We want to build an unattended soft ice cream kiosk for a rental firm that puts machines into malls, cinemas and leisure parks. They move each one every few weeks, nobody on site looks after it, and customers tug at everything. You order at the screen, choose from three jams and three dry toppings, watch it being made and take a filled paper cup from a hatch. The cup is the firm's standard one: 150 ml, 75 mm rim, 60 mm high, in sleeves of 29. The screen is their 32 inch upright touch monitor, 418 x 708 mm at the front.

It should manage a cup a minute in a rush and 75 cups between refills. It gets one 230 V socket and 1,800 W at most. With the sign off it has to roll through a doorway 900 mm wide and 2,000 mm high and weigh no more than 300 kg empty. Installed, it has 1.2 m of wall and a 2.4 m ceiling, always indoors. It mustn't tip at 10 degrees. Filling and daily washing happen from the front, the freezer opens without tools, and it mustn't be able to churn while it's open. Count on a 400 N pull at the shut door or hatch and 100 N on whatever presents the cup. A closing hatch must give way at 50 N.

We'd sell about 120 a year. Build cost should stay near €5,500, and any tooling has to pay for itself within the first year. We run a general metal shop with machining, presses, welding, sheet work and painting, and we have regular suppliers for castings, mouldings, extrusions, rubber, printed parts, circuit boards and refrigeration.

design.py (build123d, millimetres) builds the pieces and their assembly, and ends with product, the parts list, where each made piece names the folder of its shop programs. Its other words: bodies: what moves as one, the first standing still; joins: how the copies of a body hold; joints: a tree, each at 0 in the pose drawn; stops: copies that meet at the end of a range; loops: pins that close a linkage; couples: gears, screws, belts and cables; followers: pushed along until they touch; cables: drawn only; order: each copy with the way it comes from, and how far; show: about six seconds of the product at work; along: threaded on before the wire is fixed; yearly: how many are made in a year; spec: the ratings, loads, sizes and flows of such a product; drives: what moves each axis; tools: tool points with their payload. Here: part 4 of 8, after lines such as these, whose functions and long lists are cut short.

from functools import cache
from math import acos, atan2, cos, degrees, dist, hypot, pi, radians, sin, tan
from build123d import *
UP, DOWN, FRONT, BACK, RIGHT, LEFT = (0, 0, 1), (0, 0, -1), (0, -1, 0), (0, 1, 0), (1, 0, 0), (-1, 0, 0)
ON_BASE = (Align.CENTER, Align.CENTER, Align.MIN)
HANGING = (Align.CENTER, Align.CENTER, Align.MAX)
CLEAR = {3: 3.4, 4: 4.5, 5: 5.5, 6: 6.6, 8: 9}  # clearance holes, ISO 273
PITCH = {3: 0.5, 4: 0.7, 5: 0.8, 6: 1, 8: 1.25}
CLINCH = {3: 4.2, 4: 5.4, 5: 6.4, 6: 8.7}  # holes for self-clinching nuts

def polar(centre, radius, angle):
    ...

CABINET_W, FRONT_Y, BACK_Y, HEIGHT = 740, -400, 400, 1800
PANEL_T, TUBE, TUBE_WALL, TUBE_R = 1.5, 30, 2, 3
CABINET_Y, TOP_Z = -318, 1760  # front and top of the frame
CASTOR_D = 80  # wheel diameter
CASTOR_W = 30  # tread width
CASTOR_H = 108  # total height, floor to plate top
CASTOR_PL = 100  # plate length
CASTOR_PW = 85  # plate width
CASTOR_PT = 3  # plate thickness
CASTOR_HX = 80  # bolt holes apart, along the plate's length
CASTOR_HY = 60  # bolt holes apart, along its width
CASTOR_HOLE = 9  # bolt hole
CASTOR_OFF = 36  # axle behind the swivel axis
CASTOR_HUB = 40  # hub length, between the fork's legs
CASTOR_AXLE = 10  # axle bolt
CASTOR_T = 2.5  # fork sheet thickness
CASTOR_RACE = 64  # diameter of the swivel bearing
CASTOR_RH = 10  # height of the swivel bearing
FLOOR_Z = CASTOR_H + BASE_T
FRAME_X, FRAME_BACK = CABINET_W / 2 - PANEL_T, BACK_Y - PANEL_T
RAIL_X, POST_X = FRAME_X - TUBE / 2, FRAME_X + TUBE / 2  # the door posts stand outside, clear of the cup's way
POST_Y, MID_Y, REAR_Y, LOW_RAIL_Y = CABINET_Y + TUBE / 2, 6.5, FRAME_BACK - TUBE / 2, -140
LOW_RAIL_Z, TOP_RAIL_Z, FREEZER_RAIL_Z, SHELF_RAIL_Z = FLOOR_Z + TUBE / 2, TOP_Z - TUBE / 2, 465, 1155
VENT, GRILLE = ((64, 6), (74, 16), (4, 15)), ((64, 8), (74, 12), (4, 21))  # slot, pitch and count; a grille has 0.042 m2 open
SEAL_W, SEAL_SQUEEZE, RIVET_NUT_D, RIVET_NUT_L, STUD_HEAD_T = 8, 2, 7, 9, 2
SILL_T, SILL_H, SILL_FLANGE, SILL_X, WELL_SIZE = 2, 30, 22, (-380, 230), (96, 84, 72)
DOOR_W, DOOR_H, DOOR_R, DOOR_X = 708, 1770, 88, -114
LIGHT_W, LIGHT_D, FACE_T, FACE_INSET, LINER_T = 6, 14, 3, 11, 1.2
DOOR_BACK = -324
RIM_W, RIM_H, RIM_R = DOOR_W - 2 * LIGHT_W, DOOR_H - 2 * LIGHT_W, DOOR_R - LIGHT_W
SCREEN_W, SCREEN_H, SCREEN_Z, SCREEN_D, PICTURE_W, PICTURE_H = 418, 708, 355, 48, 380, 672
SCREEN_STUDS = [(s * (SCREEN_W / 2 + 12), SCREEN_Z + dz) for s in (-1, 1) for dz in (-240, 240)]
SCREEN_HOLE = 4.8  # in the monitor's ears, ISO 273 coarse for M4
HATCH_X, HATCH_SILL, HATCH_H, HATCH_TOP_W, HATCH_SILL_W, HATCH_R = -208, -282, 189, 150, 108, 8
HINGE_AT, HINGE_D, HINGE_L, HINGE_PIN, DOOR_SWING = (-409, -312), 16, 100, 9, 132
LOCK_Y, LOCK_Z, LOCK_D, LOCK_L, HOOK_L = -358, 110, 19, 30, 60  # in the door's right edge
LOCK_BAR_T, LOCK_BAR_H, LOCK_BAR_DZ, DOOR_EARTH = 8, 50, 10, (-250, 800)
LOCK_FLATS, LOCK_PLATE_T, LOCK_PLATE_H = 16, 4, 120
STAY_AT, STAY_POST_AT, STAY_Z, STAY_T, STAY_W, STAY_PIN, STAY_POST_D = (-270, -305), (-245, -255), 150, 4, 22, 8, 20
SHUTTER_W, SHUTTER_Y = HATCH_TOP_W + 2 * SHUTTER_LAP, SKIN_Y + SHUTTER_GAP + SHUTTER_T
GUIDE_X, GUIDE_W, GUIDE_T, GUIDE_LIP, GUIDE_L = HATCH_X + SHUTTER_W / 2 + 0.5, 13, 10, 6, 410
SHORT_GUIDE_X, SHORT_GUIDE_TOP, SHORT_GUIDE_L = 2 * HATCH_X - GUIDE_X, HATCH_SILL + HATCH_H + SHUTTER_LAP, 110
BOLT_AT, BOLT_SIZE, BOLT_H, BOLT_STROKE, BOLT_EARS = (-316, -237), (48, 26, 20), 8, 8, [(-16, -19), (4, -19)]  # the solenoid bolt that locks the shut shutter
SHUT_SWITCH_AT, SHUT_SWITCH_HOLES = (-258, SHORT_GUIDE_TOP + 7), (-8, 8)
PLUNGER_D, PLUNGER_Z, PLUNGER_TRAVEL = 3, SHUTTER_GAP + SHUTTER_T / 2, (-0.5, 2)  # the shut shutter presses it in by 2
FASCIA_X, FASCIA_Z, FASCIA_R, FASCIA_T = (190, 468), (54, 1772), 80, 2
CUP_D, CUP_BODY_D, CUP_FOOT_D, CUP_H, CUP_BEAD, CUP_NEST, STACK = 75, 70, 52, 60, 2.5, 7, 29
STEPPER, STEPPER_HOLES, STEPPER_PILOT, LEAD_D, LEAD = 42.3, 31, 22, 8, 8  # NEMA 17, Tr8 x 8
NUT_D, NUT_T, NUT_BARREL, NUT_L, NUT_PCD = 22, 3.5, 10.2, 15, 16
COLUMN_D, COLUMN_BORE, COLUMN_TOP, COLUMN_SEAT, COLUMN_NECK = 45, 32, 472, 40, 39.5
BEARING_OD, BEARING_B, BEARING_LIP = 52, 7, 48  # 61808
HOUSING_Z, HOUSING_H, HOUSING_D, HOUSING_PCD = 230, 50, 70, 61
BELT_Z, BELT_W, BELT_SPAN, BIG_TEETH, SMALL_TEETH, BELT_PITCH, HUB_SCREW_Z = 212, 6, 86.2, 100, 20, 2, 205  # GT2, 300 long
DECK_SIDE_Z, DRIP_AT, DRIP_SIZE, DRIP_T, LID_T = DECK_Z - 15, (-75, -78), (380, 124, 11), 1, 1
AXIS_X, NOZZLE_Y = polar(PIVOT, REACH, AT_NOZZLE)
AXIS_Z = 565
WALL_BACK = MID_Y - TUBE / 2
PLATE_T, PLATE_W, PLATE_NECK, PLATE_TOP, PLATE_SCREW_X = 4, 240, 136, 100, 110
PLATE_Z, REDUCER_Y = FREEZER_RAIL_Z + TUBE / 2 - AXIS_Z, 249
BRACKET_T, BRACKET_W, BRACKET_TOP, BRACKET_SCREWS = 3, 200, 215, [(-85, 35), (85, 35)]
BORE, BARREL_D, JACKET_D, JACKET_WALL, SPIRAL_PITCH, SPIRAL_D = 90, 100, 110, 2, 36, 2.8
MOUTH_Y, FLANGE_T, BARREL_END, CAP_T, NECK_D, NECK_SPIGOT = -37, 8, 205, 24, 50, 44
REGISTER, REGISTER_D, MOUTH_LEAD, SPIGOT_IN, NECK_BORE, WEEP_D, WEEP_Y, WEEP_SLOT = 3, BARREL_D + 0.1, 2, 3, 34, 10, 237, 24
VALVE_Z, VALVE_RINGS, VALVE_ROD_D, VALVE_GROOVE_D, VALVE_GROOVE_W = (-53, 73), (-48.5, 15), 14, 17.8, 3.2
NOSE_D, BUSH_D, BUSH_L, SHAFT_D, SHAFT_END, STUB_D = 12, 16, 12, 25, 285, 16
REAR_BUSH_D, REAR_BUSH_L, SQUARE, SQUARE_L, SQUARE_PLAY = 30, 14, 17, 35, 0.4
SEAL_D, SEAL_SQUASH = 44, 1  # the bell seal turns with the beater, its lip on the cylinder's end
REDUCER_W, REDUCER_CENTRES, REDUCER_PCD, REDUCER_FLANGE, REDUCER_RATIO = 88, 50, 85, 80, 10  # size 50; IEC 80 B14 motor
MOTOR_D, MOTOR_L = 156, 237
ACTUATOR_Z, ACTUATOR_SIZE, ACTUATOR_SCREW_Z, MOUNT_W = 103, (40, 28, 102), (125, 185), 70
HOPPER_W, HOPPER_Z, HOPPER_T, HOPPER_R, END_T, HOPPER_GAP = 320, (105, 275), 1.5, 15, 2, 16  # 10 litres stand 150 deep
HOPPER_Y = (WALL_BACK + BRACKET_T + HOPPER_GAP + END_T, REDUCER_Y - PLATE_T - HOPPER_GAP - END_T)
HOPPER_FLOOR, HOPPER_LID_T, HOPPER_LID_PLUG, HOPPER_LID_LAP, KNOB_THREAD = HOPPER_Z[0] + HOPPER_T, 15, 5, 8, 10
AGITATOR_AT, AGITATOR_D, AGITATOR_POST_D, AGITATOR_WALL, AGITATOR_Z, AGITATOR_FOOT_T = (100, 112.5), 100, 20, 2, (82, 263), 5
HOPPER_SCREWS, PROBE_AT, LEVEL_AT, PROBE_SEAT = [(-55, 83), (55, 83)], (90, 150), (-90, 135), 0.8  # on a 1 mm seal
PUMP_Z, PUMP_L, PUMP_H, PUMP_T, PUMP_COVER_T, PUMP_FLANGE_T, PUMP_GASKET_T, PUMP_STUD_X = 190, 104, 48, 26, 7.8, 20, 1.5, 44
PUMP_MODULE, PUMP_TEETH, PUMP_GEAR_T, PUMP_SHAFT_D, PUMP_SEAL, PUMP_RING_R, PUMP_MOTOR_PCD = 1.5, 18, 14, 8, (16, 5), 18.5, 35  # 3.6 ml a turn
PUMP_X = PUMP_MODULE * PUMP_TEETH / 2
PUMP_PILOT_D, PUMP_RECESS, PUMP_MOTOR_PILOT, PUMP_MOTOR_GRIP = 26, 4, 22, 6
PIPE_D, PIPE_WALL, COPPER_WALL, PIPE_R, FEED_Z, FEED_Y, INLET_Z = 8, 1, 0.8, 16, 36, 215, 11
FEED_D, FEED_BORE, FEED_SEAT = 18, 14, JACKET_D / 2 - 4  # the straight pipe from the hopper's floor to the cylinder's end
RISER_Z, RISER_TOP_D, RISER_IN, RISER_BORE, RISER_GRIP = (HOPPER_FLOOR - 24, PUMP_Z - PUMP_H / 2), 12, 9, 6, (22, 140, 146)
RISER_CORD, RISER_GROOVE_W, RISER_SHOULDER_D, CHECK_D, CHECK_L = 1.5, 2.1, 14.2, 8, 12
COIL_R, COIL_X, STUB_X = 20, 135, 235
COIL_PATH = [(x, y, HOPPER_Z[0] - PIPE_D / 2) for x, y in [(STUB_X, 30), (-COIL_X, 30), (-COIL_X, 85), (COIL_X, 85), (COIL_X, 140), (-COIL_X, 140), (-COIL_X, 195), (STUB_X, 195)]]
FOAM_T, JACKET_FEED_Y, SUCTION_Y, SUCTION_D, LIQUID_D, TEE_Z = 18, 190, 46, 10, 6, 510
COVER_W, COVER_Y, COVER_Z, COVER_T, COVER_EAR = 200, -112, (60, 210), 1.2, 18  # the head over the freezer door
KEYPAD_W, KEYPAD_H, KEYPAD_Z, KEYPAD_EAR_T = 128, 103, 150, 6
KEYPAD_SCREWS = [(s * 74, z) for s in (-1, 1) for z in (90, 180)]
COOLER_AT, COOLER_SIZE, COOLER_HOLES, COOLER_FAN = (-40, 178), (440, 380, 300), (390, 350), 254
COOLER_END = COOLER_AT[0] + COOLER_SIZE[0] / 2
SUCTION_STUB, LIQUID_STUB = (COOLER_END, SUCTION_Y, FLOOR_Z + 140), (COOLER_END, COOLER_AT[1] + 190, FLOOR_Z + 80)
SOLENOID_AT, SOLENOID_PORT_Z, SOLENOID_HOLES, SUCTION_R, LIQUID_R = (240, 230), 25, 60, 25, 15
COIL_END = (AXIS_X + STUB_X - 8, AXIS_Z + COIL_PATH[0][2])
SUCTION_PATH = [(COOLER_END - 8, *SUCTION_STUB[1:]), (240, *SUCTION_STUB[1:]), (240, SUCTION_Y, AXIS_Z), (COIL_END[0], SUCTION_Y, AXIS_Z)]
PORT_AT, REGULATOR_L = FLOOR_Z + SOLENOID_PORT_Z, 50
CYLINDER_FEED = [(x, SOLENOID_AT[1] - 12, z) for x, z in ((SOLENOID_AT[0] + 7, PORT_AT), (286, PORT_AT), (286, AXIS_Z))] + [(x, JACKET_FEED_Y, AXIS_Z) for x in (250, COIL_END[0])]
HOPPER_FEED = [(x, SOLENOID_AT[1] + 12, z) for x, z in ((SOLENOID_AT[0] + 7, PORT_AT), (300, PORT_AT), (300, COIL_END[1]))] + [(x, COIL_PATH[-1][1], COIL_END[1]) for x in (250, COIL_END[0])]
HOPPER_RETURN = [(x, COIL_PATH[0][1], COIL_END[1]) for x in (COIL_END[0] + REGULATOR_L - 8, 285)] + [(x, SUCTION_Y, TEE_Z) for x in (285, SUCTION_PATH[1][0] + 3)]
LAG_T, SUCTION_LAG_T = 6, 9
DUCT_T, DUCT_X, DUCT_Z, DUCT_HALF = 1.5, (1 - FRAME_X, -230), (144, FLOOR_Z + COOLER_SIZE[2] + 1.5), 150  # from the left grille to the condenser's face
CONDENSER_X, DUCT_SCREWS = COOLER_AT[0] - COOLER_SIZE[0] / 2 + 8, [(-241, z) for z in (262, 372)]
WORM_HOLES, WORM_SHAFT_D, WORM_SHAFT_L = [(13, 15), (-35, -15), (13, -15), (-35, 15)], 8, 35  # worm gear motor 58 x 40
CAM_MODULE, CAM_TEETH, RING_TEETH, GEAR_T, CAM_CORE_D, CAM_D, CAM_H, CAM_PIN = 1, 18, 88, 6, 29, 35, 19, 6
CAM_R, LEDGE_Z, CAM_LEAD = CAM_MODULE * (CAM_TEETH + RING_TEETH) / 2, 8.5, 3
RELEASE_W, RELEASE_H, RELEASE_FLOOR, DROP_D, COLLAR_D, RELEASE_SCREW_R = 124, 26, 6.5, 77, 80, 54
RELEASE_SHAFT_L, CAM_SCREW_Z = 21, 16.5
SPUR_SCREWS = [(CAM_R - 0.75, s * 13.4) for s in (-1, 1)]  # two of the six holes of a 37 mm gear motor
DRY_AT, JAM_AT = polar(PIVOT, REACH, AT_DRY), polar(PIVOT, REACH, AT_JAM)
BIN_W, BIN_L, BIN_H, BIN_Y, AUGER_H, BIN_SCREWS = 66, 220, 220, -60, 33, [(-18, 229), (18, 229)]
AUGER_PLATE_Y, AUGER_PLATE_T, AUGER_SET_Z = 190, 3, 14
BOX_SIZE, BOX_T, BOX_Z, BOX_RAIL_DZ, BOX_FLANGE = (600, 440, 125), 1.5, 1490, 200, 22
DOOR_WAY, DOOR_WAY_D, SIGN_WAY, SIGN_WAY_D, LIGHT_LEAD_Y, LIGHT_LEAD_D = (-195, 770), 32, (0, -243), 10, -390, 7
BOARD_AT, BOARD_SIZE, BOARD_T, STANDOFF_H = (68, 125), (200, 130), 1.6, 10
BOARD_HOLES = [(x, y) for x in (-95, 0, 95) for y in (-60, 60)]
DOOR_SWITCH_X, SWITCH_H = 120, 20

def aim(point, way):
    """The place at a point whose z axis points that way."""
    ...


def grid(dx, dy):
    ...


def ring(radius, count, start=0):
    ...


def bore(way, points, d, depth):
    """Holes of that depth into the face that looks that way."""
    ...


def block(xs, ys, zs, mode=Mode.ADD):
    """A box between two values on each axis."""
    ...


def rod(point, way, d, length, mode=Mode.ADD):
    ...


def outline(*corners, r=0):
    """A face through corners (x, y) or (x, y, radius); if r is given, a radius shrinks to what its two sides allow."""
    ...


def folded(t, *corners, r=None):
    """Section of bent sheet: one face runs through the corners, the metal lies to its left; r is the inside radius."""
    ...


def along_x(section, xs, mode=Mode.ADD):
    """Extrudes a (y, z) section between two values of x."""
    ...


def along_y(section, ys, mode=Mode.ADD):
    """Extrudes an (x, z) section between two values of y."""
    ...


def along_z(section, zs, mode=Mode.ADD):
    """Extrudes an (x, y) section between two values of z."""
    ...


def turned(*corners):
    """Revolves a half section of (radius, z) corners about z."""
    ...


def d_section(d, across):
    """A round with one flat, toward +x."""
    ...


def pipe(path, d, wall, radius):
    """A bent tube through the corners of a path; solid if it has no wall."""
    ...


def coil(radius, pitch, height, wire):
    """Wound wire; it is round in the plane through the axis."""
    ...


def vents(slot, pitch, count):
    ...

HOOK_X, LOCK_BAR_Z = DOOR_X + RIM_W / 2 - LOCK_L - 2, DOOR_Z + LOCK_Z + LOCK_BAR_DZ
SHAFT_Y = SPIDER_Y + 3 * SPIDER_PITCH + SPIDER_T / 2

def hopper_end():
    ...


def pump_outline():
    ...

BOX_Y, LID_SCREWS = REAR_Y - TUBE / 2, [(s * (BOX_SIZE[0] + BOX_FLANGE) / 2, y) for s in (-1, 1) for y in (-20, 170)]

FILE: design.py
def make_box_lid():
    wide, half, top = BOX_SIZE[0] / 2 + BOX_FLANGE, BOX_SIZE[1] / 2 + 3 * LID_T, BOX_SIZE[2] + LID_T
    with BuildPart() as part:
        along_x(folded(LID_T, (half, top - 10), (half, top), (-half, top), (-half, top - 10)), (-wide, wide))
        along_z(vents(*VENT), (top - LID_T, top), Mode.SUBTRACT)
        bore(UP, [(x, y, top) for x, y in LID_SCREWS], CLEAR[4], LID_T)
    return part.part


def make_motion_board():
    with BuildPart() as part:
        Box(*BOARD_SIZE, BOARD_T, align=ON_BASE)
        with Locations(*BOARD_HOLES):
            Hole(1.6)
    return part.part


# ---------------------------------------------------------------- Standard parts
@cache
def screw(standard, d, length):
    """The origin is the middle of the face that bears on the work; the shank points to -z."""
    r, lead = d / 2, 0.6 * PITCH[d]
    shank = [(0, -length), (r - lead, -length), (r, lead - length)]
    with BuildPart() as part:
        if standard == "ISO7380":
            wide, high, key = 0.95 * d, 0.55 * d, {3: 2, 4: 2.5, 5: 3}[d]
            turned(*shank, (r, 0), (wide, 0), (wide, 0.15 * high), (0.75 * wide, 0.7 * high), (0.4 * wide, high), (0, high))
        elif standard == "ISO4762":
            wide, high, key = {3: 2.75, 4: 3.5, 5: 4.25, 6: 5, 8: 6.5}[d], d, {3: 2.5, 4: 3, 5: 4, 6: 5, 8: 6}[d]
            turned(*shank, (r, 0), (wide, 0), (wide, 0.9 * d), (wide - 0.1 * d, d), (0, d))
        elif standard == "ISO10642":
            high, key = 0, 2.5
            turned(*shank, (r, -0.62 * d), (1.12 * d, 0), (0, 0))
        else:
            high, key = 0, 13 if standard == "ISO4017" else d / 2
            turned(*shank, (r, 0), (0, 0))
        with BuildSketch(Plane.XY.offset(high)):
            RegularPolygon(key / 2, 6, major_radius=False)
        if standard == "ISO4017":
            extrude(amount=5.3)
        else:
            extrude(amount=-0.4 * d, mode=Mode.SUBTRACT)
    return part.part


@cache
def nut(d):
    flats, high = {4: (7, 3.2), 5: (8, 4.7), 6: (10, 5.2), 8: (13, 6.8)}[d]
    with BuildPart() as part:
        with BuildSketch():
            RegularPolygon(flats / 2, 6, major_radius=False)
            Circle(d / 2, mode=Mode.SUBTRACT)
        extrude(amount=high)
    return part.part


def make_holder_nut():
    """ISO 10511 M4: its nylon insert keeps it on when the plastic under it settles."""
    with BuildPart() as part:
        add(nut(4))
        rod((0, 0, 0), UP, 6.6, 5)
        Hole(2)
    return part.part


@cache
def sleeve(d, length, hole=0):
    """A pin, stud, magnet, washer or standoff, standing on z = 0."""
    with BuildPart() as part:
        Cylinder(d / 2, length, align=ON_BASE)
        if hole:
            Hole(hole / 2)
    return part.part


@cache
def clinch_stud(length):
    """Its knurled head lies flush in the door's skin, under the acrylic face."""
    with BuildPart() as part:
        turned((0, -PANEL_T), (2.04, -PANEL_T), (2.04, 0), (2, 0), (2, length - PANEL_T - 0.4), (1.6, length - PANEL_T), (0, length - PANEL_T))
    return part.part


@cache
def clinch_nut(d):
    """Its body stands on z = 0, its shank lies in the sheet below."""
    body, high = {3: (6.3, 1.5), 4: (7.9, 2), 5: (8.7, 2), 6: (11, 4)}[d]
    with BuildPart() as part:
        turned((d / 2, -0.9), (CLINCH[d] / 2, -0.9), (CLINCH[d] / 2, 0), (body / 2, 0), (body / 2, high), (d / 2, high))
    return part.part


def make_thumb_screw():
    with BuildPart() as part:
        turned((0, -8), (1.6, -8), (2, -7.6), (2, 0), (4, 0), (4, 6), (8, 6, 0.4), (8, 9.5, 0.4), (0, 9.5))
    return part.part


def make_knob():
    with BuildPart() as part:
        turned((0, -KNOB_THREAD), (2.4, -KNOB_THREAD), (3, 0.6 - KNOB_THREAD), (3, 0), (8, 0), (8, 14, 2), (16, 19, 2), (16, 26, 4), (0, 26))
    return part.part


def make_stay_screw():
    """The origin is at its shoulder."""
    neck = STAY_T + 1
    with BuildPart() as part:
        turned((0, -11), (2.4, -11), (3, -10.4), (3, 0), (STAY_PIN / 2 - 0.01, 0), (STAY_PIN / 2 - 0.01, neck), (6.5, neck), (6.5, neck + 5.5), (0, neck + 5.5))
        with BuildSketch(Plane.XY.offset(neck + 5.5)):
            RegularPolygon(2, 6, major_radius=False)
        extrude(amount=-3.3, mode=Mode.SUBTRACT)
    return part.part


def make_cam_pin():
    with BuildPart() as part:
        rod((0, 0, 0), UP, CAM_PIN, 24)
        rod((0, 0, 0), UP, CAM_PIN + 0.05, RELEASE_FLOOR - 0.5)  # the knurl
    return part.part


def make_rivet_nut():
    """As set: its head flush with the tube's face, its bulge behind the wall."""
    r = RIVET_NUT_D / 2
    with BuildPart() as part:
        turned((2.5, 0), (r + 0.03, 0), (r + 0.03, -TUBE_WALL), (r + 0.6, -TUBE_WALL), (r + 0.6, -TUBE_WALL - 1), (r, -TUBE_WALL - 1), (r, -RIVET_NUT_L), (2.5, -RIVET_NUT_L))
    return part.part


def make_weld_screw():
    with BuildPart() as part:
        turned((0, 0), (5.75, 0), (5.75, STUD_HEAD_T), (2.5, STUD_HEAD_T), (2.5, 39.5), (2, 40), (0, 40))
    return part.part


@cache
def o_ring(inside, cord):
    with BuildPart() as part:
        Torus((inside + cord) / 2, cord / 2)
    return part.part


@cache
def lip_seal(shaft, d, width):
    r = shaft / 2
    with BuildPart() as part:
        turned((r + 0.05, 0), (r + 1.5, 0), (r + 1.5, width - 1.5), (d / 2 - 1.2, width - 1.5), (d / 2 - 1.2, 0), (d / 2 + 0.02, 0), (d / 2 + 0.02, width), (r + 0.05, width))
    return part.part


def make_beater_seal():
    """At its free length, from the last spider; the mix's pressure adds to the load on its lip."""
    r, lip, end = SHAFT_D / 2 - 0.3, SEAL_D / 2, BARREL_END - SHAFT_Y + SEAL_SQUASH
    with BuildPart() as part:
        turned((r, 0), (r + 6, 0), (r + 6, 6), (lip, end - 3), (lip, end), (lip - 3.5, end), (lip - 3.5, end - 2), (r + 2.5, 7), (r, 7))
    return part.part


def make_relief_valve():
    # Its ball and spring are left out
    with BuildPart() as part:
        rod((0, 0, 0), DOWN, 8, 7)
        with BuildSketch():
            RegularPolygon(6.5, 6, major_radius=False)
        extrude(amount=6)
        rod((0, 0, 6), UP, 13, 20)
        bore(DOWN, [(0, 0, -7)], 5, 13)
        bore(RIGHT, [(6.5, 0, 12)], 5, 13)
    return part.part


def make_check_valve():
    # Drawn shut; its poppet is left out
    with BuildPart() as part:
        Cylinder(CHECK_D / 2 + 0.045, CHECK_L, align=ON_BASE)
        bore(UP, [(0, 0, CHECK_L)], RISER_BORE, 5)
        bore(DOWN, [(0, 0, 0)], RISER_BORE, 5)
    return part.part


def make_agitator():
    """About the motor's face. Its sleeve hangs round the post; its rod stands inside, on the motor's shaft."""
    low, top, r = HOPPER_FLOOR + 6 - AGITATOR_Z[0], AGITATOR_Z[1] + 1 - AGITATOR_Z[0], AGITATOR_POST_D / 2 + 0.3
    with BuildPart() as part:
        turned((0, 9), (7, 9), (7, top), (r, top), (r, low), (r + 2.5, low), (r + 2.5, top + 4, 2), (0, top + 4))
        for side in (-1, 1):
            along_y(outline((side * (r + 1), low), (side * AGITATOR_D / 2, low, 8), (side * AGITATOR_D / 2, low + 50, 8), (side * (r + 1), low + 90)), (-1.5, 1.5))
        along_z(d_section(WORM_SHAFT_D + 0.1, WORM_SHAFT_D - 0.9), (9, WORM_SHAFT_L), Mode.SUBTRACT)
    return part.part


@cache
def hand_nut(d, hub, high, span):
    with BuildPart() as part:
        Cylinder(hub / 2, high, align=ON_BASE)
        along_y(outline((-hub / 2, 0.3 * high), (hub / 2, 0.3 * high), (span / 2, 0.6 * high), (span / 2, high), (-span / 2, high), (-span / 2, 0.6 * high), r=2), (-2, 2))
        bore(DOWN, [(0, 0, 0)], d, high)
    return part.part


def make_bearing_inner():
    return sleeve(COLUMN_SEAT + 4.4, BEARING_B, COLUMN_SEAT)


def make_bearing_outer():
    with BuildPart() as part:
        Cylinder(BEARING_OD / 2, BEARING_B, align=ON_BASE)
        Hole(BEARING_LIP / 2)
        with Locations((0, 0, 0.5)):  # balls and seals
            add(sleeve(BEARING_LIP, BEARING_B - 1, COLUMN_SEAT + 4.5))
    return part.part

# ---------------------------------------------------------------- Units that are bought
def make_castor_plate():
    with BuildPart() as plate:
        with Locations((0, 0, -CASTOR_PT / 2)):
            Box(CASTOR_PL, CASTOR_PW, CASTOR_PT)
        fillet(plate.edges().filter_by(Axis.Z), 2.5 * CASTOR_PT)
        with GridLocations(CASTOR_HX, CASTOR_HY, 2, 2):
            Hole(CASTOR_HOLE / 2)
        with Locations((0, 0, -CASTOR_PT)):  # upper ball race
            Cone(0.36 * CASTOR_RACE, 0.46 * CASTOR_RACE, 0.45 * CASTOR_RH, rotation=(180, 0, 0), align=(Align.CENTER, Align.CENTER, Align.MIN))
        floor = CASTOR_PT + CASTOR_RH + CASTOR_T
        with Locations((0, 0, -floor / 2 - 0.2)):  # king pin, riveted under the fork
            Cylinder(CASTOR_AXLE / 2 + 1, floor + 0.4 - CASTOR_PT)
        with Locations((0, 0, -floor - 0.2)):
            Cone(0.8 * CASTOR_AXLE + 1, 0.6 * CASTOR_AXLE, 0.3 * CASTOR_AXLE, rotation=(180, 0, 0), align=(Align.CENTER, Align.CENTER, Align.MIN))
        Cylinder(0.8 * CASTOR_AXLE, CASTOR_PT, mode=Mode.SUBTRACT)  # the pin's head lies sunk in the plate
    return plate.part


def make_castor_fork():
    top, axle = -CASTOR_PT - CASTOR_RH, CASTOR_D / 2 - CASTOR_H
    with BuildPart() as fork:
        with BuildSketch(Plane.YZ):  # bent sheet: a crown and two legs
            with Locations((0, top - CASTOR_H)):
                RectangleRounded(CASTOR_HUB + 2 * CASTOR_T, 2 * CASTOR_H, 2.5 * CASTOR_T)
                RectangleRounded(CASTOR_HUB, 2 * CASTOR_H - 2 * CASTOR_T, 1.5 * CASTOR_T, mode=Mode.SUBTRACT)
        extrude(amount=2 * CASTOR_D, both=True)
        with BuildSketch(Plane.XZ):  # outline from the side
            with Locations((-CASTOR_OFF, axle)):
                Circle(1.3 * CASTOR_AXLE)
            with Locations((0, top - CASTOR_RH / 2)):
                Rectangle(CASTOR_RACE, CASTOR_RH)
            with Locations((-CASTOR_OFF - 0.2 * CASTOR_D, axle + 0.49 * CASTOR_D + 6)):
                Circle(5)
            make_hull()
        extrude(amount=CASTOR_D, both=True, mode=Mode.INTERSECT)
        with Locations((-CASTOR_RACE / 2 - CASTOR_D, 0, top)):  # the crown is open above the pedal
            Box(2 * CASTOR_D, CASTOR_HUB, 6 * CASTOR_T, mode=Mode.SUBTRACT)
        with Locations((0, 0, top)):  # lower ball race
            Cone(CASTOR_RACE / 2, 0.46 * CASTOR_RACE, 0.5 * CASTOR_RH, align=(Align.CENTER, Align.CENTER, Align.MIN))
        with Locations((0, 0, top)):
            Cylinder(CASTOR_AXLE / 2 + 1.1, 3 * CASTOR_RH, mode=Mode.SUBTRACT)
        with Locations(Location((-CASTOR_OFF, 0, axle), (90, 0, 0))):
            Cylinder(CASTOR_AXLE / 2, CASTOR_HUB + 2 * CASTOR_T + 1.6 * CASTOR_AXLE)
        for side in (-1, 1):  # bolt head and nut
            with BuildSketch(Plane((-CASTOR_OFF, side * (CASTOR_HUB / 2 + CASTOR_T), axle), (1, 0, 0), (0, side, 0))):
                RegularPolygon(0.8 * CASTOR_AXLE, 6, major_radius=False)
            extrude(amount=0.65 * CASTOR_AXLE)
        with Locations(Location((-CASTOR_OFF - 0.2 * CASTOR_D, 0, axle + 0.49 * CASTOR_D + 6), (90, 0, 0))):
            Cylinder(2.5, CASTOR_HUB + 2 * CASTOR_T + 2)  # the pedal's rivet
    return fork.part


def make_castor_wheel():
    with BuildPart() as wheel:
        with Locations(Location((-CASTOR_OFF, 0, CASTOR_D / 2 - CASTOR_H), (90, 0, 0))):
            Cylinder(CASTOR_D / 2, CASTOR_W)
        fillet(wheel.edges().filter_by(GeomType.CIRCLE), 0.16 * CASTOR_W)
        for side in (-1, 1):
            with Locations(Location((-CASTOR_OFF, side * CASTOR_W / 2, CASTOR_D / 2 - CASTOR_H), (90, 0, 0))):
                Cylinder(0.38 * CASTOR_D, 0.06 * CASTOR_W, mode=Mode.SUBTRACT)  # the rim lies in from the tread
                Cylinder(0.33 * CASTOR_D, 0.6 * CASTOR_W, mode=Mode.SUBTRACT)
        with Locations(Location((-CASTOR_OFF, 0, CASTOR_D / 2 - CASTOR_H), (90, 0, 0))):
            Cylinder(0.9 * CASTOR_AXLE + 2, CASTOR_HUB - 0.4)
            Cylinder(CASTOR_AXLE / 2 + 0.1, 2 * CASTOR_HUB, mode=Mode.SUBTRACT)
    return wheel.part


def make_castor_pedal():
    x, z = -CASTOR_OFF - 0.2 * CASTOR_D, 0.99 * CASTOR_D - CASTOR_H + 6  # its rivet in the fork
    tip = -CASTOR_OFF - CASTOR_D / 2 - 22.7
    with BuildPart() as pedal:
        with BuildSketch(Plane.XZ):
            with Locations((x, z)):
                Circle(4)
            with Locations((x - 0.18 * CASTOR_D, z - 2)):
                Circle(1.3)
            make_hull()
        extrude(amount=CASTOR_HUB / 2 - 0.4, both=True)
        with BuildSketch(Plane.XZ):  # tread plate for the foot
            with Locations((x - 0.18 * CASTOR_D, z - 2), (tip, z - 0.1 * CASTOR_D)):
                Circle(1.3)
            make_hull()
        extrude(amount=CASTOR_HUB / 2 - 0.4, both=True)
        with Locations(Location((x, 0, z), (90, 0, 0))):
            Cylinder(2.6, 2 * CASTOR_HUB, mode=Mode.SUBTRACT)
    return pedal.part


def make_screen_case():
    with BuildPart() as part:
        block((-SCREEN_W / 2, SCREEN_W / 2), (-SCREEN_H / 2, SCREEN_H / 2), (5 - SCREEN_D, 5))
        fillet(part.edges().filter_by(Axis.Z), 1)
        block((-SCREEN_W / 2 - 22, SCREEN_W / 2 + 22), (-280, 280), (-2, 0))  # its mounting ears
        block((-PICTURE_W / 2 - 1.2, PICTURE_W / 2 + 1.2), (-PICTURE_H / 2 - 1.2, PICTURE_H / 2 + 1.2), (2, 5), Mode.SUBTRACT)
        bore(UP, [(x, z - SCREEN_Z, 0) for x, z in SCREEN_STUDS], SCREEN_HOLE, 2)
    return part.part


def make_screen_glass():
    with BuildPart() as part:
        block((-PICTURE_W / 2, PICTURE_W / 2), (-PICTURE_H / 2, PICTURE_H / 2), (2, 4.5))
    return part.part


def make_edge_light():
    with BuildPart() as part:
        with BuildSketch():
            RectangleRounded(DOOR_W, DOOR_H, DOOR_R)
            RectangleRounded(RIM_W, RIM_H, RIM_R, mode=Mode.SUBTRACT)
        extrude(amount=LIGHT_D)
        fillet(part.faces().sort_by(Axis.Z)[-1].outer_wire().edges(), LIGHT_W / 2)
        rod((DOOR_WAY[0], RIM_H / 2 + 1, FRONT_Y + LIGHT_D - LIGHT_LEAD_Y), FRONT, LIGHT_LEAD_D, 7)  # the moulded sleeve of its lead
    return part.part


def make_sign_light():
    with BuildPart() as part:
        block((-300, 300), (0, 12), (-9, 9))
    return part.part


def make_door_seal():
    """All round the opening, at its free height: the shut door squeezes it by a quarter, and by a third on the fascia."""
    left, right, low, high = -FRAME_X - SEAL_W - 0.5, HOOK_X + 20, CASTOR_H - SILL_H + 8, TOP_RAIL_Z + SEAL_W / 2
    with BuildPart() as part:
        block((left, right), (DOOR_BACK - SEAL_SQUEEZE, CABINET_Y), (low, high))
        block((left + SEAL_W, right - SEAL_W), (DOOR_BACK - SEAL_SQUEEZE, CABINET_Y), (low + SEAL_W, high - SEAL_W), Mode.SUBTRACT)
        block((FASCIA_X[0] + 2 * FASCIA_T, FASCIA_X[1]), (CABINET_Y - FASCIA_T, CABINET_Y), FASCIA_Z, Mode.SUBTRACT)
    return part.part


def make_hinge_pin():
    with BuildPart() as part:
        turned((0, -HINGE_L / 2), (HINGE_D / 2, 6 - HINGE_L / 2), (HINGE_D / 2, 0), (HINGE_PIN / 2, 0), (HINGE_PIN / 2, 34), (HINGE_PIN / 2 - 1, 35), (0, 35))
        block((5, -POST_X - TUBE / 2 - HINGE_AT[0]), (-3, 3), (8 - HINGE_L / 2, -1))
    return part.part


def make_hinge_sleeve():
    with BuildPart() as part:
        turned((HINGE_PIN / 2 + 0.05, 0), (HINGE_D / 2, 0), (HINGE_D / 2, HINGE_L / 2 - 6), (0, HINGE_L / 2), (0, 37), (HINGE_PIN / 2 + 0.05, 37))
        block((-3, 3), (DOOR_BACK - LINER_T - HINGE_AT[1], -5), (1, HINGE_L / 2 - 8))
    return part.part


def lock_flats(length):
    for side in (-1, 1):
        block((side * LOCK_FLATS / 2, side * LOCK_D), (-LOCK_D, LOCK_D), (-length, 0), Mode.SUBTRACT)


def make_lock_barrel():
    with BuildPart() as part:
        turned((6.55, -LOCK_L), (LOCK_D / 2, -LOCK_L), (LOCK_D / 2, 0), (11.5, 0), (10.5, 2.5), (6.55, 2.5))
        lock_flats(LOCK_L)
    return part.part


def make_lock_nut():
    with BuildPart() as part:
        with BuildSketch():
            RegularPolygon(11, 6, major_radius=False)
            Circle(LOCK_D / 2, mode=Mode.SUBTRACT)
        extrude(amount=-3)
    return part.part


def make_lock_plug():
    with BuildPart() as part:
        rod((0, 0, 2.5), DOWN, 13, LOCK_L + 2.5)
        block((-1, 1), (-3.8, 3.8), (-14, 2.5), Mode.SUBTRACT)
    return part.part


def make_lock_hook():
    catch = CABINET_Y + LOCK_BAR_T - LOCK_Y + 0.3
    with BuildPart() as part:
        along_z(outline((-9, 8, 6), (catch, 8), (catch, 20, 3), (HOOK_L, 20, 6), (HOOK_L, -8, 8), (-9, -8, 6)), (-LOCK_L - 2, -LOCK_L))
    return part.part


def make_door_switch():
    # Its plunger is drawn pressed in, as part of the case
    with BuildPart() as part:
        block((-15, 15), (-13, 15), (-SWITCH_H, 0))
        rod((0, -13, -10), FRONT, 8, POST_Y - DOOR_BACK - 13)
        bore(UP, [(0, 0, 0)], CLEAR[5], SWITCH_H)
    return part.part


def make_service_switch():
    # Drawn with its key out, as one piece
    with BuildPart() as part:
        turned((0, -LOCK_L), (LOCK_D / 2, -LOCK_L), (LOCK_D / 2, 0), (11.5, 0), (10.5, 2.5), (0, 2.5))
        lock_flats(LOCK_L)
        block((-1, 1), (-3.8, 3.8), (-10, 2.5), Mode.SUBTRACT)
    return part.part


def make_shutter_switch():
    # Its spring and contacts are left out
    with BuildPart() as part:
        block((-14, 14), (-6, 6), (0, GUIDE_T))
        bore(BACK, [(0, 6, PLUNGER_Z)], PLUNGER_D + 0.1, 9)
        rod((0, PLUNGER_TRAVEL[0] - 4, PLUNGER_Z), BACK, PLUNGER_D + 2.2, 1 + PLUNGER_TRAVEL[1] - PLUNGER_TRAVEL[0], Mode.SUBTRACT)
        bore(DOWN, [(x, 0, 0) for x in SHUT_SWITCH_HOLES], 4.2, GUIDE_T)
    return part.part


def make_switch_plunger():
    with BuildPart() as part:
        rod((0, -4, PLUNGER_Z), BACK, PLUNGER_D, 4 + SHUT_SWITCH_AT[1] - SHORT_GUIDE_TOP)
        rod((0, -4, PLUNGER_Z), BACK, PLUNGER_D + 2, 1)
    return part.part


def make_bolt_case():
    w, h, d = BOLT_SIZE
    with BuildPart() as part:
        Box(w, h, d, align=ON_BASE)
        block((-w / 2, 11), (-h / 2 - 12, 0), (0, 2))
        block((-14, w / 2), (-BOLT_H / 2 - 0.1, BOLT_H / 2 + 0.1), (1.4, 5.6), Mode.SUBTRACT)
        bore(DOWN, [(x, y, 0) for x, y in BOLT_EARS], CLEAR[4], 2)
    return part.part


def make_bolt_tongue():
    with BuildPart() as part:
        block((-4, HATCH_X - SHUTTER_W / 2 + BOLT_STROKE - 1 - BOLT_AT[0]), (-BOLT_H / 2, BOLT_H / 2), (1.5, 5.5))
    return part.part


def photo_sensor(way, y, z, lens):
    """Its two lenses look that way."""
    with BuildPart() as part:
        block((-16, 16), (-8, 8), (0, 10))
        fillet(part.edges().filter_by(Axis.Z), 2)
        bore(UP, [(0, 0, 10)], 4.2, 10)
        bore(way, [(-10, y, z), (10, y, z)], lens, 1)
    return part.part


def make_photo_sensor():
    return photo_sensor(UP, 0, 10, 6)


def make_hatch_sensor():
    """It looks down across the hatch, just behind the shutter."""
    return photo_sensor(BACK, 8, 8, 3)


def make_barrel_switch():
    """M8 x 1 proximity switch; it senses at z = 0."""
    with BuildPart() as part:
        rod((0, 0, 0), UP, 8, 28)
        rod((0, 0, 28), UP, 6, 5)
    return part.part


def make_switch_nut():
    with BuildPart() as part:
        with BuildSketch():
            RegularPolygon(6.5, 6, major_radius=False)
            Circle(4, mode=Mode.SUBTRACT)
        extrude(amount=4)
    return part.part


def make_probe():
    with BuildPart() as part:
        rod((0, 0, 0), DOWN, 4, 8)
        with BuildSketch():
            RegularPolygon(3.5, 6, major_radius=False)
        extrude(amount=4)
        rod((0, 0, 4), UP, 4, 5)
    return part.part


@cache
def stepper(length, shaft):
    with BuildPart() as part:
        Box(STEPPER, STEPPER, length, align=HANGING)
        chamfer(part.edges().filter_by(Axis.Z), 4.5)
        rod((0, 0, 0), UP, STEPPER_PILOT, 2)
        bore(UP, [(0, 0, 2)], shaft + 0.1, length - 4)
        bore(UP, [(x, y, 0) for x, y in grid(STEPPER_HOLES, STEPPER_HOLES)], 3, 4.5)
        block((-8, 8), (STEPPER / 2 - 6, STEPPER / 2), (2.5 - length, 7.5 - length), Mode.SUBTRACT)  # socket for the lead's plug
    return part.part


@cache
def motor_shaft(d, out, inside, flat=0, across=0):
    """It stands out along z from the motor's face; the flat looks to +x."""
    with BuildPart() as part:
        turned((0, -inside), (d / 2, -inside), (d / 2, out - 0.4), (d / 2 - 0.4, out), (0, out))
        if flat:
            block((across - d / 2, d), (-d, d), (out - flat, out), Mode.SUBTRACT)
    return part.part


def make_lead_nut():
    with BuildPart() as part:
        rod((0, 0, -1.5), UP, NUT_BARREL, NUT_L)
        rod((0, 0, 0), UP, NUT_D, NUT_T)
        Hole(LEAD_D / 2 + 0.05)
        bore(DOWN, [(x, y, 0) for x, y in ring(NUT_PCD / 2, 4)], 3.5, NUT_T)
    return part.part


def belt_radius(teeth):
    return teeth * BELT_PITCH / (2 * pi) - 0.25


def pulley(teeth):
    """Flanges and GT2 teeth; the belt lies on z = 0.5 to 6.5."""
    r = belt_radius(teeth)
    with BuildSketch() as wheel:
        Circle(r)
        with PolarLocations(r - 0.2, teeth):
            Circle(0.55, mode=Mode.SUBTRACT)
    along_z(wheel.sketch, (0, BELT_W + 1))
    for z in (-1, BELT_W + 1):
        rod((0, 0, z), UP, 2 * r + 3.6, 1)


def make_column_pulley():
    with BuildPart() as part:
        pulley(BIG_TEETH)
        rod((0, 0, -1), DOWN, 54, 12)
        rod((0, 0, BELT_W + 2), UP, COLUMN_SEAT + 4, HOUSING_Z - BELT_Z - BELT_W - 2)  # this collar meets the lower bearing
        Hole(COLUMN_SEAT / 2)
        bore(LEFT, [(-27, 0, HUB_SCREW_Z - BELT_Z)], 4, 10)
        bore(BACK, [(0, 27, HUB_SCREW_Z - BELT_Z)], 4, 10)
    return part.part


def make_motor_pulley():
    with BuildPart() as part:
        pulley(SMALL_TEETH)
        rod((0, 0, -1), DOWN, 16, 7)
        Hole(2.51)
        bore(RIGHT, [(8, 0, -4.5)], 3, 8)
    return part.part


def make_swing_belt():
    big, small = belt_radius(BIG_TEETH), belt_radius(SMALL_TEETH)
    slant = degrees(acos((big - small) / BELT_SPAN))
    with BuildPart() as part:
        with BuildSketch():
            for more, mode in ((0.8, Mode.ADD), (0, Mode.SUBTRACT)):
                with BuildLine():
                    first = ThreePointArc(*[polar((0, 0), big + more, a) for a in (slant, 180, -slant)])
                    second = ThreePointArc(*[polar((BELT_SPAN, 0), small + more, a) for a in (-slant, 0, slant)])
                    Line(first @ 1, second @ 0)
                    Line(second @ 1, first @ 0)
                make_face(mode=mode)
        extrude(amount=BELT_W)
    return part.part


def make_splash_ring():
    r = COLUMN_D / 2 - 0.6
    with BuildPart() as part:
        turned((r, 3), (r + 6, 0), (r + 7, 0.8), (r + 2.5, 4), (r + 5.5, 4), (r + 5.5, 9), (r, 9))
    return part.part


def worm_motor():
    block((-40, 18), (-20, 20), (-33, 0))
    fillet(edges().filter_by(Axis.Z), 2)
    rod((-40, 0, -16.5), LEFT, 31.5, 55)
    rod((0, 0, 0), UP, 13, 1)
    bore(UP, [(0, 0, 1)], WORM_SHAFT_D + 0.1, 29)


def make_worm_motor():
    with BuildPart() as part:
        worm_motor()
        bore(UP, [(x, y, 0) for x, y in WORM_HOLES], 4, 7)
    return part.part


def make_agitator_motor():
    with BuildPart() as part:
        worm_motor()
        bore(UP, [(x, y, 0) for x, y in WORM_HOLES[:2]], CLEAR[4], 33)
        bore(DOWN, [(x, y, -33) for x, y in WORM_HOLES[:2]], 8, 3)
    return part.part


def make_release_motor():
    with BuildPart() as part:
        rod((7, 0, 0), DOWN, 37, 26.5)
        rod((7, 0, -26.5), DOWN, 34.5, 42)
        rod((0, 0, 0), UP, 12, 6)
        bore(UP, [(0, 0, 6)], CAM_PIN + 0.1, 22)
        bore(UP, [(x - CAM_R, y, 0) for x, y in SPUR_SCREWS], 3, 6)
    return part.part


def make_release_shaft():
    with BuildPart() as part:
        add(motor_shaft(CAM_PIN, RELEASE_SHAFT_L, 15, 15, 5.5))
        bore(UP, [(0, 0, RELEASE_SHAFT_L)], 3, 8)
    return part.part


def make_pump_motor():
    with BuildPart() as part:
        rod((0, 0, 0), DOWN, 42, 41.5)
        rod((0, 0, -41.5), DOWN, 40, 67)
        rod((0, 0, 0), UP, PUMP_MOTOR_PILOT, 2.5)
        bore(UP, [(0, 0, 2.5)], PUMP_SHAFT_D + 0.1, 25)
        bore(UP, [(x, y, 0) for x, y in ring(PUMP_MOTOR_PCD / 2, 4, 45)], 4, 8)
    return part.part


def make_pump_ring():
    with BuildPart() as part:
        with BuildSketch():
            SlotCenterToCenter(2 * PUMP_X, 2 * PUMP_RING_R + 2)
            SlotCenterToCenter(2 * PUMP_X, 2 * PUMP_RING_R - 2, mode=Mode.SUBTRACT)
        extrude(amount=2)
        fillet(part.edges().filter_by(Axis.Z, reverse=True), 0.9)
    return part.part


def make_valve_actuator():
    w, d, h = ACTUATOR_SIZE
    with BuildPart() as part:
        Box(w, d, h, align=ON_BASE)
        fillet(part.edges().filter_by(Axis.Z), 4)
        bore(DOWN, [(0, 0, 0)], VALVE_ROD_D + 0.1, h - 8)
        bore(FRONT, [(s * 13, -d / 2, z - ACTUATOR_Z) for s, z in zip((-1, 1), ACTUATOR_SCREW_Z)], CLEAR[5], d)
    return part.part


def make_valve_rod():
    with BuildPart() as part:
        rod((0, 0, 0), UP, VALVE_ROD_D, 92)
        rod((0, 0, 0), DOWN, 5, 8)
    return part.part


def make_keypad():
    with BuildPart() as part:
        with BuildSketch():
            RectangleRounded(KEYPAD_W, KEYPAD_H, 3)
        extrude(amount=3)
        with BuildSketch():
            RectangleRounded(KEYPAD_W, KEYPAD_H, 3)
        extrude(amount=-19)
        for x, z in KEYPAD_SCREWS[::2]:  # its ears lie behind the head's front
            block((0.85 * x, 1.1 * x), (z - 5 - KEYPAD_Z, KEYPAD_H / 2), (-COVER_T - KEYPAD_EAR_T, -COVER_T))
        bore(UP, [(x, z - KEYPAD_Z, -COVER_T) for x, z in KEYPAD_SCREWS], 3, KEYPAD_EAR_T)
        block((-38, 38), (8, 26), (2.5, 3), Mode.SUBTRACT)  # its display
        with Locations((0, -17, 3)):
            with GridLocations(22.5, 17, 5, 2):
                Cylinder(6.5, 1, align=ON_BASE)
    return part.part


WORM_AT = (REDUCER_W / 2, -REDUCER_CENTRES)  # y and z of the motor's axis, from the reducer's face


def make_reducer_case():
    with BuildPart() as part:
        block((-60, 60), (0, REDUCER_W), (-84, 60))
        fillet(part.edges().filter_by(Axis.Y), 14)
        rod((55, *WORM_AT), RIGHT, 66, 15)
        rod((REDUCER_FLANGE - 10, *WORM_AT), RIGHT, 120, 10)
        rod((0, REDUCER_W / 2 - 14, 0), BACK, 84, 28, Mode.SUBTRACT)
        rod((0, 0, 0), BACK, 40.1, REDUCER_W, Mode.SUBTRACT)
        rod((0, 0, 0), BACK, NECK_SPIGOT + 0.02, SPIGOT_IN + 1, Mode.SUBTRACT)  # its centring recess
        rod((-50, *WORM_AT), RIGHT, 19.2, 50 + REDUCER_FLANGE, Mode.SUBTRACT)
        bore(FRONT, [(x, 0, z) for x, z in ring(REDUCER_PCD / 2, 4, 45)], 8, 14)
    return part.part


def make_reducer_output():
    with BuildPart() as part:
        rod((0, SPIGOT_IN + 1, 0), BACK, 40, REDUCER_W - SPIGOT_IN - 1)
        rod((0, REDUCER_W / 2 - 13.9, 0), BACK, 80, 27.8)  # the worm wheel
        half = (SQUARE + SQUARE_PLAY) / 2
        block((-half, half), (0, SHAFT_END - REDUCER_Y + 0.2), (-half, half), Mode.SUBTRACT)
    return part.part


def make_beater_motor():
    r = MOTOR_D / 2
    with BuildPart() as part:
        turned((9.6, 0), (60, 0), (60, 12), (r - 12, 24), (r - 12, 165), (r - 2, 165), (r - 2, MOTOR_L, 20), (0, MOTOR_L), (0, 170), (9.6, 170))
        with Locations((0, 0, 95)):
            with PolarLocations(r - 7, 24):
                Box(14, 3, 130)
        block((-49, 49), (r - 16, 124), (30, 128))  # terminal box
        rod((0, 0, 35), UP, 76, 110, Mode.SUBTRACT)
    return part.part


def make_beater_rotor():
    with BuildPart() as part:
        rod((0, 0, -45 - REDUCER_FLANGE), UP, 19, 210 + REDUCER_FLANGE)  # its shaft carries the worm
        rod((0, 0, 40), UP, 75, 100)
    return part.part


def make_cooler_frame():
    (length, width, high), front = COOLER_SIZE, -COOLER_SIZE[0] / 2
    with BuildPart() as part:
        along_x(folded(2, (-width / 2, 0), (30 - width / 2, 0), (30 - width / 2, 18), (width / 2 - 30, 18), (width / 2 - 30, 0), (width / 2, 0)), (front, -front))
        bore(DOWN, [(x, y, 0) for x, y in grid(*COOLER_HOLES)], 8.5, 2)
        block((front + 8, front + 88), (-DUCT_HALF, DUCT_HALF), (20, high))  # the condenser and its shroud
        for side, way in ((-1, FRONT), (1, BACK)):
            bore(way, [(x - COOLER_AT[0], side * DUCT_HALF, z - FLOOR_Z) for x, z in DUCT_SCREWS], 4, 9)
        with Locations((front + 8, 0, high / 2 + 10)):
            with GridLocations(0, 12, 1, 24):
                Box(16, 6, high - 30, mode=Mode.SUBTRACT)
        rod((front + 68, 0, high / 2 + 10), RIGHT, COOLER_FAN + 11, 46)
        rod((front + 68, 0, high / 2 + 10), RIGHT, COOLER_FAN + 8, 46, Mode.SUBTRACT)
        block((front + 113, front + 117), (-COOLER_FAN / 2 - 5, COOLER_FAN / 2 + 5), (high / 2 + 3, high / 2 + 17))
        rod((front + 113, 0, high / 2 + 10), RIGHT, 76, 45)  # the fan's motor
    return part.part


def make_cooler_fan():
    # It turns inside the bought unit, behind a wire guard; it is drawn at rest and without the guard
    with BuildPart() as part:
        with PolarLocations(0, 5):
            with Locations(Location((COOLER_FAN / 4 + 6, 0, 15), (32, 0, 0))):
                Box(COOLER_FAN / 2 - 20, 48, 1.5)
        rod((0, 0, 0), UP, 48, 30)
    return part.part


def make_compressor():
    with BuildPart() as part:
        with BuildSketch(Plane((35, 0, 36))):
            Ellipse(87, 112)
        extrude(amount=210)
        fillet(part.edges().group_by(Axis.Z)[0] + part.edges().group_by(Axis.Z)[-1], 30)
        block((-47, 117), (-107, 107), (33, 37))
        for x, y in grid(142, 192):  # rubber feet
            rod((35 + x, y, 20), UP, 20, 14)
        block((110, 148), (-31, 31), (138, 194))  # terminal box with the overload cut-out
    return part.part


def stub(start, point, d):
    """A pipe of the condensing unit, out to the socket that a line is brazed into."""
    end, y, z = Vector(point) - Vector(*COOLER_AT, FLOOR_Z)
    add(pipe([(*start, z), (start[0], y, z), (end - 12, y, z)], d, 0, 12))
    rod((end - 14, y, z), RIGHT, d + 2, 14)
    bore(RIGHT, [(end, y, z)], d + 0.1, 8)
    return y, z


def make_liquid_stub():
    with BuildPart() as part:
        rod((-30, *stub((-185, 150), LIQUID_STUB, LIQUID_D)), RIGHT, 20, 90)  # the drier
    return part.part


def make_suction_stub():
    with BuildPart() as part:
        stub((35, -112), SUCTION_STUB, SUCTION_D)
    return part.part


def make_solenoid_block():
    with BuildPart() as part:
        block((-15, 15), (-38, 38), (0, 4))
        block((-15, 15), (-23, 23), (4, 38))
        for y in (-12, 12):
            rod((0, y, 38), UP, 22, 36)
        bore(LEFT, [(-15, 0, SOLENOID_PORT_Z)], LIQUID_D + 0.1, 8)
        bore(RIGHT, [(15, y, SOLENOID_PORT_Z) for y in (-12, 12)], LIQUID_D + 0.1, 8)
        bore(DOWN, [(0, s * SOLENOID_HOLES / 2, 0) for s in (-1, 1)], CLEAR[5], 4)
    return part.part


def make_regulator():
    """About its inlet. It holds the hopper's coil at -2 C while the cylinder boils colder."""
    with BuildPart() as part:
        rod((0, 0, 0), RIGHT, 18, REGULATOR_L)
        rod((REGULATOR_L / 2, 0, 0), UP, 16, 50)
        bore(LEFT, [(0, 0, 0)], PIPE_D + 0.1, 8)
        bore(RIGHT, [(REGULATOR_L, 0, 0)], LIQUID_D + 0.1, 8)
    return part.part


def make_insulation():
    """Round the cylinder, and round the hopper's floor, sides and ends up to its rim."""
    half, (low, high), r = HOPPER_W / 2, HOPPER_Z, JACKET_D / 2 + FOAM_T
    front, back, cap, wide = WALL_BACK + BRACKET_T, REDUCER_Y - PLATE_T, BARREL_END + CAP_T, HOPPER_W / 2 + FOAM_T
    with BuildPart() as end:
        hopper_end()
    with BuildPart() as part:
        along_y(outline((-wide, high), (-wide, low - FOAM_T, 10), (wide, low - FOAM_T, 10), (wide, high)), (front, back))
        along_y(outline((-r, low), (-r, -r, r - 1), (r, -r, r - 1), (r, low)), (front, cap))
        block((-r, r), (cap, back), (HOPPER_SCREWS[0][1] - FOAM_T, low))
        rod((0, front, 0), BACK, JACKET_D, cap - front, Mode.SUBTRACT)
        along_y(outline((-half, low, HOPPER_R + HOPPER_T), (half, low, HOPPER_R + HOPPER_T), (half, high + 1), (-half, high + 1)), HOPPER_Y, Mode.SUBTRACT)
        for y in (HOPPER_Y[0], HOPPER_Y[1] + END_T):
            add(aim((0, y, 0), FRONT) * end.part, mode=Mode.SUBTRACT)
        block((-COIL_X - 5, COIL_X + 5), (COIL_PATH[0][1] - 5, COIL_PATH[-1][1] + 5), (low - PIPE_D - 0.5, low + 0.01), Mode.SUBTRACT)
        for y, z, d in ((SUCTION_Y, 0, SUCTION_D + 2), (JACKET_FEED_Y, 0, LIQUID_D + 2), (*COIL_PATH[0][1:], PIPE_D + 0.4), (*COIL_PATH[-1][1:], PIPE_D + 0.4)):
            rod((0, y, z), RIGHT, d, STUB_X, Mode.SUBTRACT)
        for x, z in HOPPER_SCREWS:
            for y, way in ((front, BACK), (back, FRONT)):
                rod((x, y, z), way, 12, HOPPER_GAP + END_T + 11, Mode.SUBTRACT)
        bore(UP, [(0, FEED_Y, high)], FEED_D, high)
        bore(UP, [(*AGITATOR_AT, high)], AGITATOR_POST_D, high)
        bore(BACK, [(x, back, z) for x, z in (PROBE_AT, LEVEL_AT)], 14, HOPPER_GAP + END_T)
        bore(LEFT, [(-r, BARREL_END + CAP_T / 2, 0)], 14, r)
        along_y(Pos(0, PUMP_Z) * pump_outline(), (HOPPER_Y[1], back), Mode.SUBTRACT)
    return part.part


def lagging(path, first, last, d, wall, radius):
    """A slit foam sleeve on a cold line, from x = first on its first leg to x = last on its last."""
    return pipe([(first, *path[0][1:]), *path[1:-1], (last, *path[-1][1:])], d + 2 * wall, wall - 0.1, radius)


FOAM_X, BLOCK_X = AXIS_X + JACKET_D / 2 + FOAM_T, SOLENOID_AT[0] + 15


def make_suction_lagging():
    with BuildPart() as part:
        add(lagging(SUCTION_PATH, COOLER_END, FOAM_X, SUCTION_D, SUCTION_LAG_T, SUCTION_R))
        rod((FOAM_X, SUCTION_Y, AXIS_Z), RIGHT, SUCTION_D + 1.5, AXIS_X + STUB_X - FOAM_X, Mode.SUBTRACT)
        rod((SUCTION_PATH[1][0], SUCTION_Y, TEE_Z), RIGHT, LIQUID_D + 0.2, 20, Mode.SUBTRACT)
    return part.part


def make_cylinder_lagging():
    with BuildPart() as part:
        add(lagging(CYLINDER_FEED, BLOCK_X, FOAM_X, LIQUID_D, LAG_T, LIQUID_R))
        rod((FOAM_X, JACKET_FEED_Y, AXIS_Z), RIGHT, LIQUID_D + 1.6, AXIS_X + STUB_X - FOAM_X, Mode.SUBTRACT)
    return part.part


def make_hopper_lagging():
    return lagging(HOPPER_FEED, BLOCK_X, AXIS_X + STUB_X, LIQUID_D, LAG_T, LIQUID_R)


def make_return_lagging():
    return lagging(HOPPER_RETURN, COIL_END[0] + REGULATOR_L, SUCTION_PATH[1][0] + SUCTION_D / 2 + SUCTION_LAG_T, LIQUID_D, LAG_T, LIQUID_R)


def cups(count):
    """Nested paper cups; the lowest stands on z = 0."""
    body, rim, top = CUP_BODY_D / 2, CUP_D / 2, CUP_H + (count - 1) * CUP_NEST
    beads = [c for k in range(count) for z in [CUP_H + k * CUP_NEST] for c in ((body, z - CUP_BEAD), (rim, z - CUP_BEAD), (rim, z), (body - 0.6, z))]
    with BuildPart() as part:
        turned((0, 3), (CUP_FOOT_D / 2 - 0.5, 3), (CUP_FOOT_D / 2 - 0.8, 0), (CUP_FOOT_D / 2, 0), *beads, (CUP_FOOT_D / 2, top - CUP_H + 4), (0, top - CUP_H + 4))
    return part.part

def make_canister():
    """Its origin is where the auger's axis passes the front wall."""
    half, spout = BIN_W / 2, BIN_Y - DRY_AT[1]
    with BuildPart() as part:
        along_y(outline((-18, -24, 12), (18, -24, 12), (half, 30), (half, BIN_H), (-half, BIN_H), (-half, 30)), (0, BIN_L))
        rod((0, 0, 0), FRONT, 34, spout + 19)
        rod((0, -spout, 0), DOWN, 30, 23)
        block((-14, 14), (5, 25), (-AUGER_H, -22))
        block((-14, 14), (BIN_L - 20, BIN_L), (-AUGER_H, -22))
        block((-26, 26), (BIN_L - 20, BIN_L + 16), (-AUGER_H, 3 - AUGER_H))
        along_y(outline((-16.5, -22, 10), (16.5, -22, 10), (half - 2, 30), (half - 2, BIN_H), (2 - half, BIN_H), (2 - half, 30)), (2, BIN_L - 2), Mode.SUBTRACT)
        rod((0, 3, 0), FRONT, 30, spout + 20, Mode.SUBTRACT)
        rod((0, -spout, 0), DOWN, 26, 23, Mode.SUBTRACT)
        rod((0, BIN_L - 3, 0), BACK, 16.2, 3, Mode.SUBTRACT)
        bore(DOWN, [(x, y, -AUGER_H) for x, y in BIN_SCREWS], CLEAR[4], 3)
    return part.part


def make_canister_lid():
    with BuildPart() as part:
        block((-BIN_W / 2 - 2, BIN_W / 2 + 2), (-2, BIN_L + 2), (-8, 2))
        block((-BIN_W / 2, BIN_W / 2), (0, BIN_L), (-8, 0), Mode.SUBTRACT)
    return part.part


def make_auger():
    """About the motor's face, with z toward the spout."""
    wall = AUGER_PLATE_Y + AUGER_PLATE_T - BIN_Y - BIN_L
    with BuildPart() as part:
        rod((0, 0, 7), UP, 16, wall)
        rod((0, 0, wall + 2.2), UP, 28, 9)
        add(Pos(0, 0, wall + 7) * coil(11, 28, 9 * 28, 3.5))
        along_z(d_section(WORM_SHAFT_D + 0.1, WORM_SHAFT_D - 0.9), (7, WORM_SHAFT_L + 1), Mode.SUBTRACT)
        bore(RIGHT, [(8, 0, AUGER_SET_Z)], 4, 8)
    return part.part
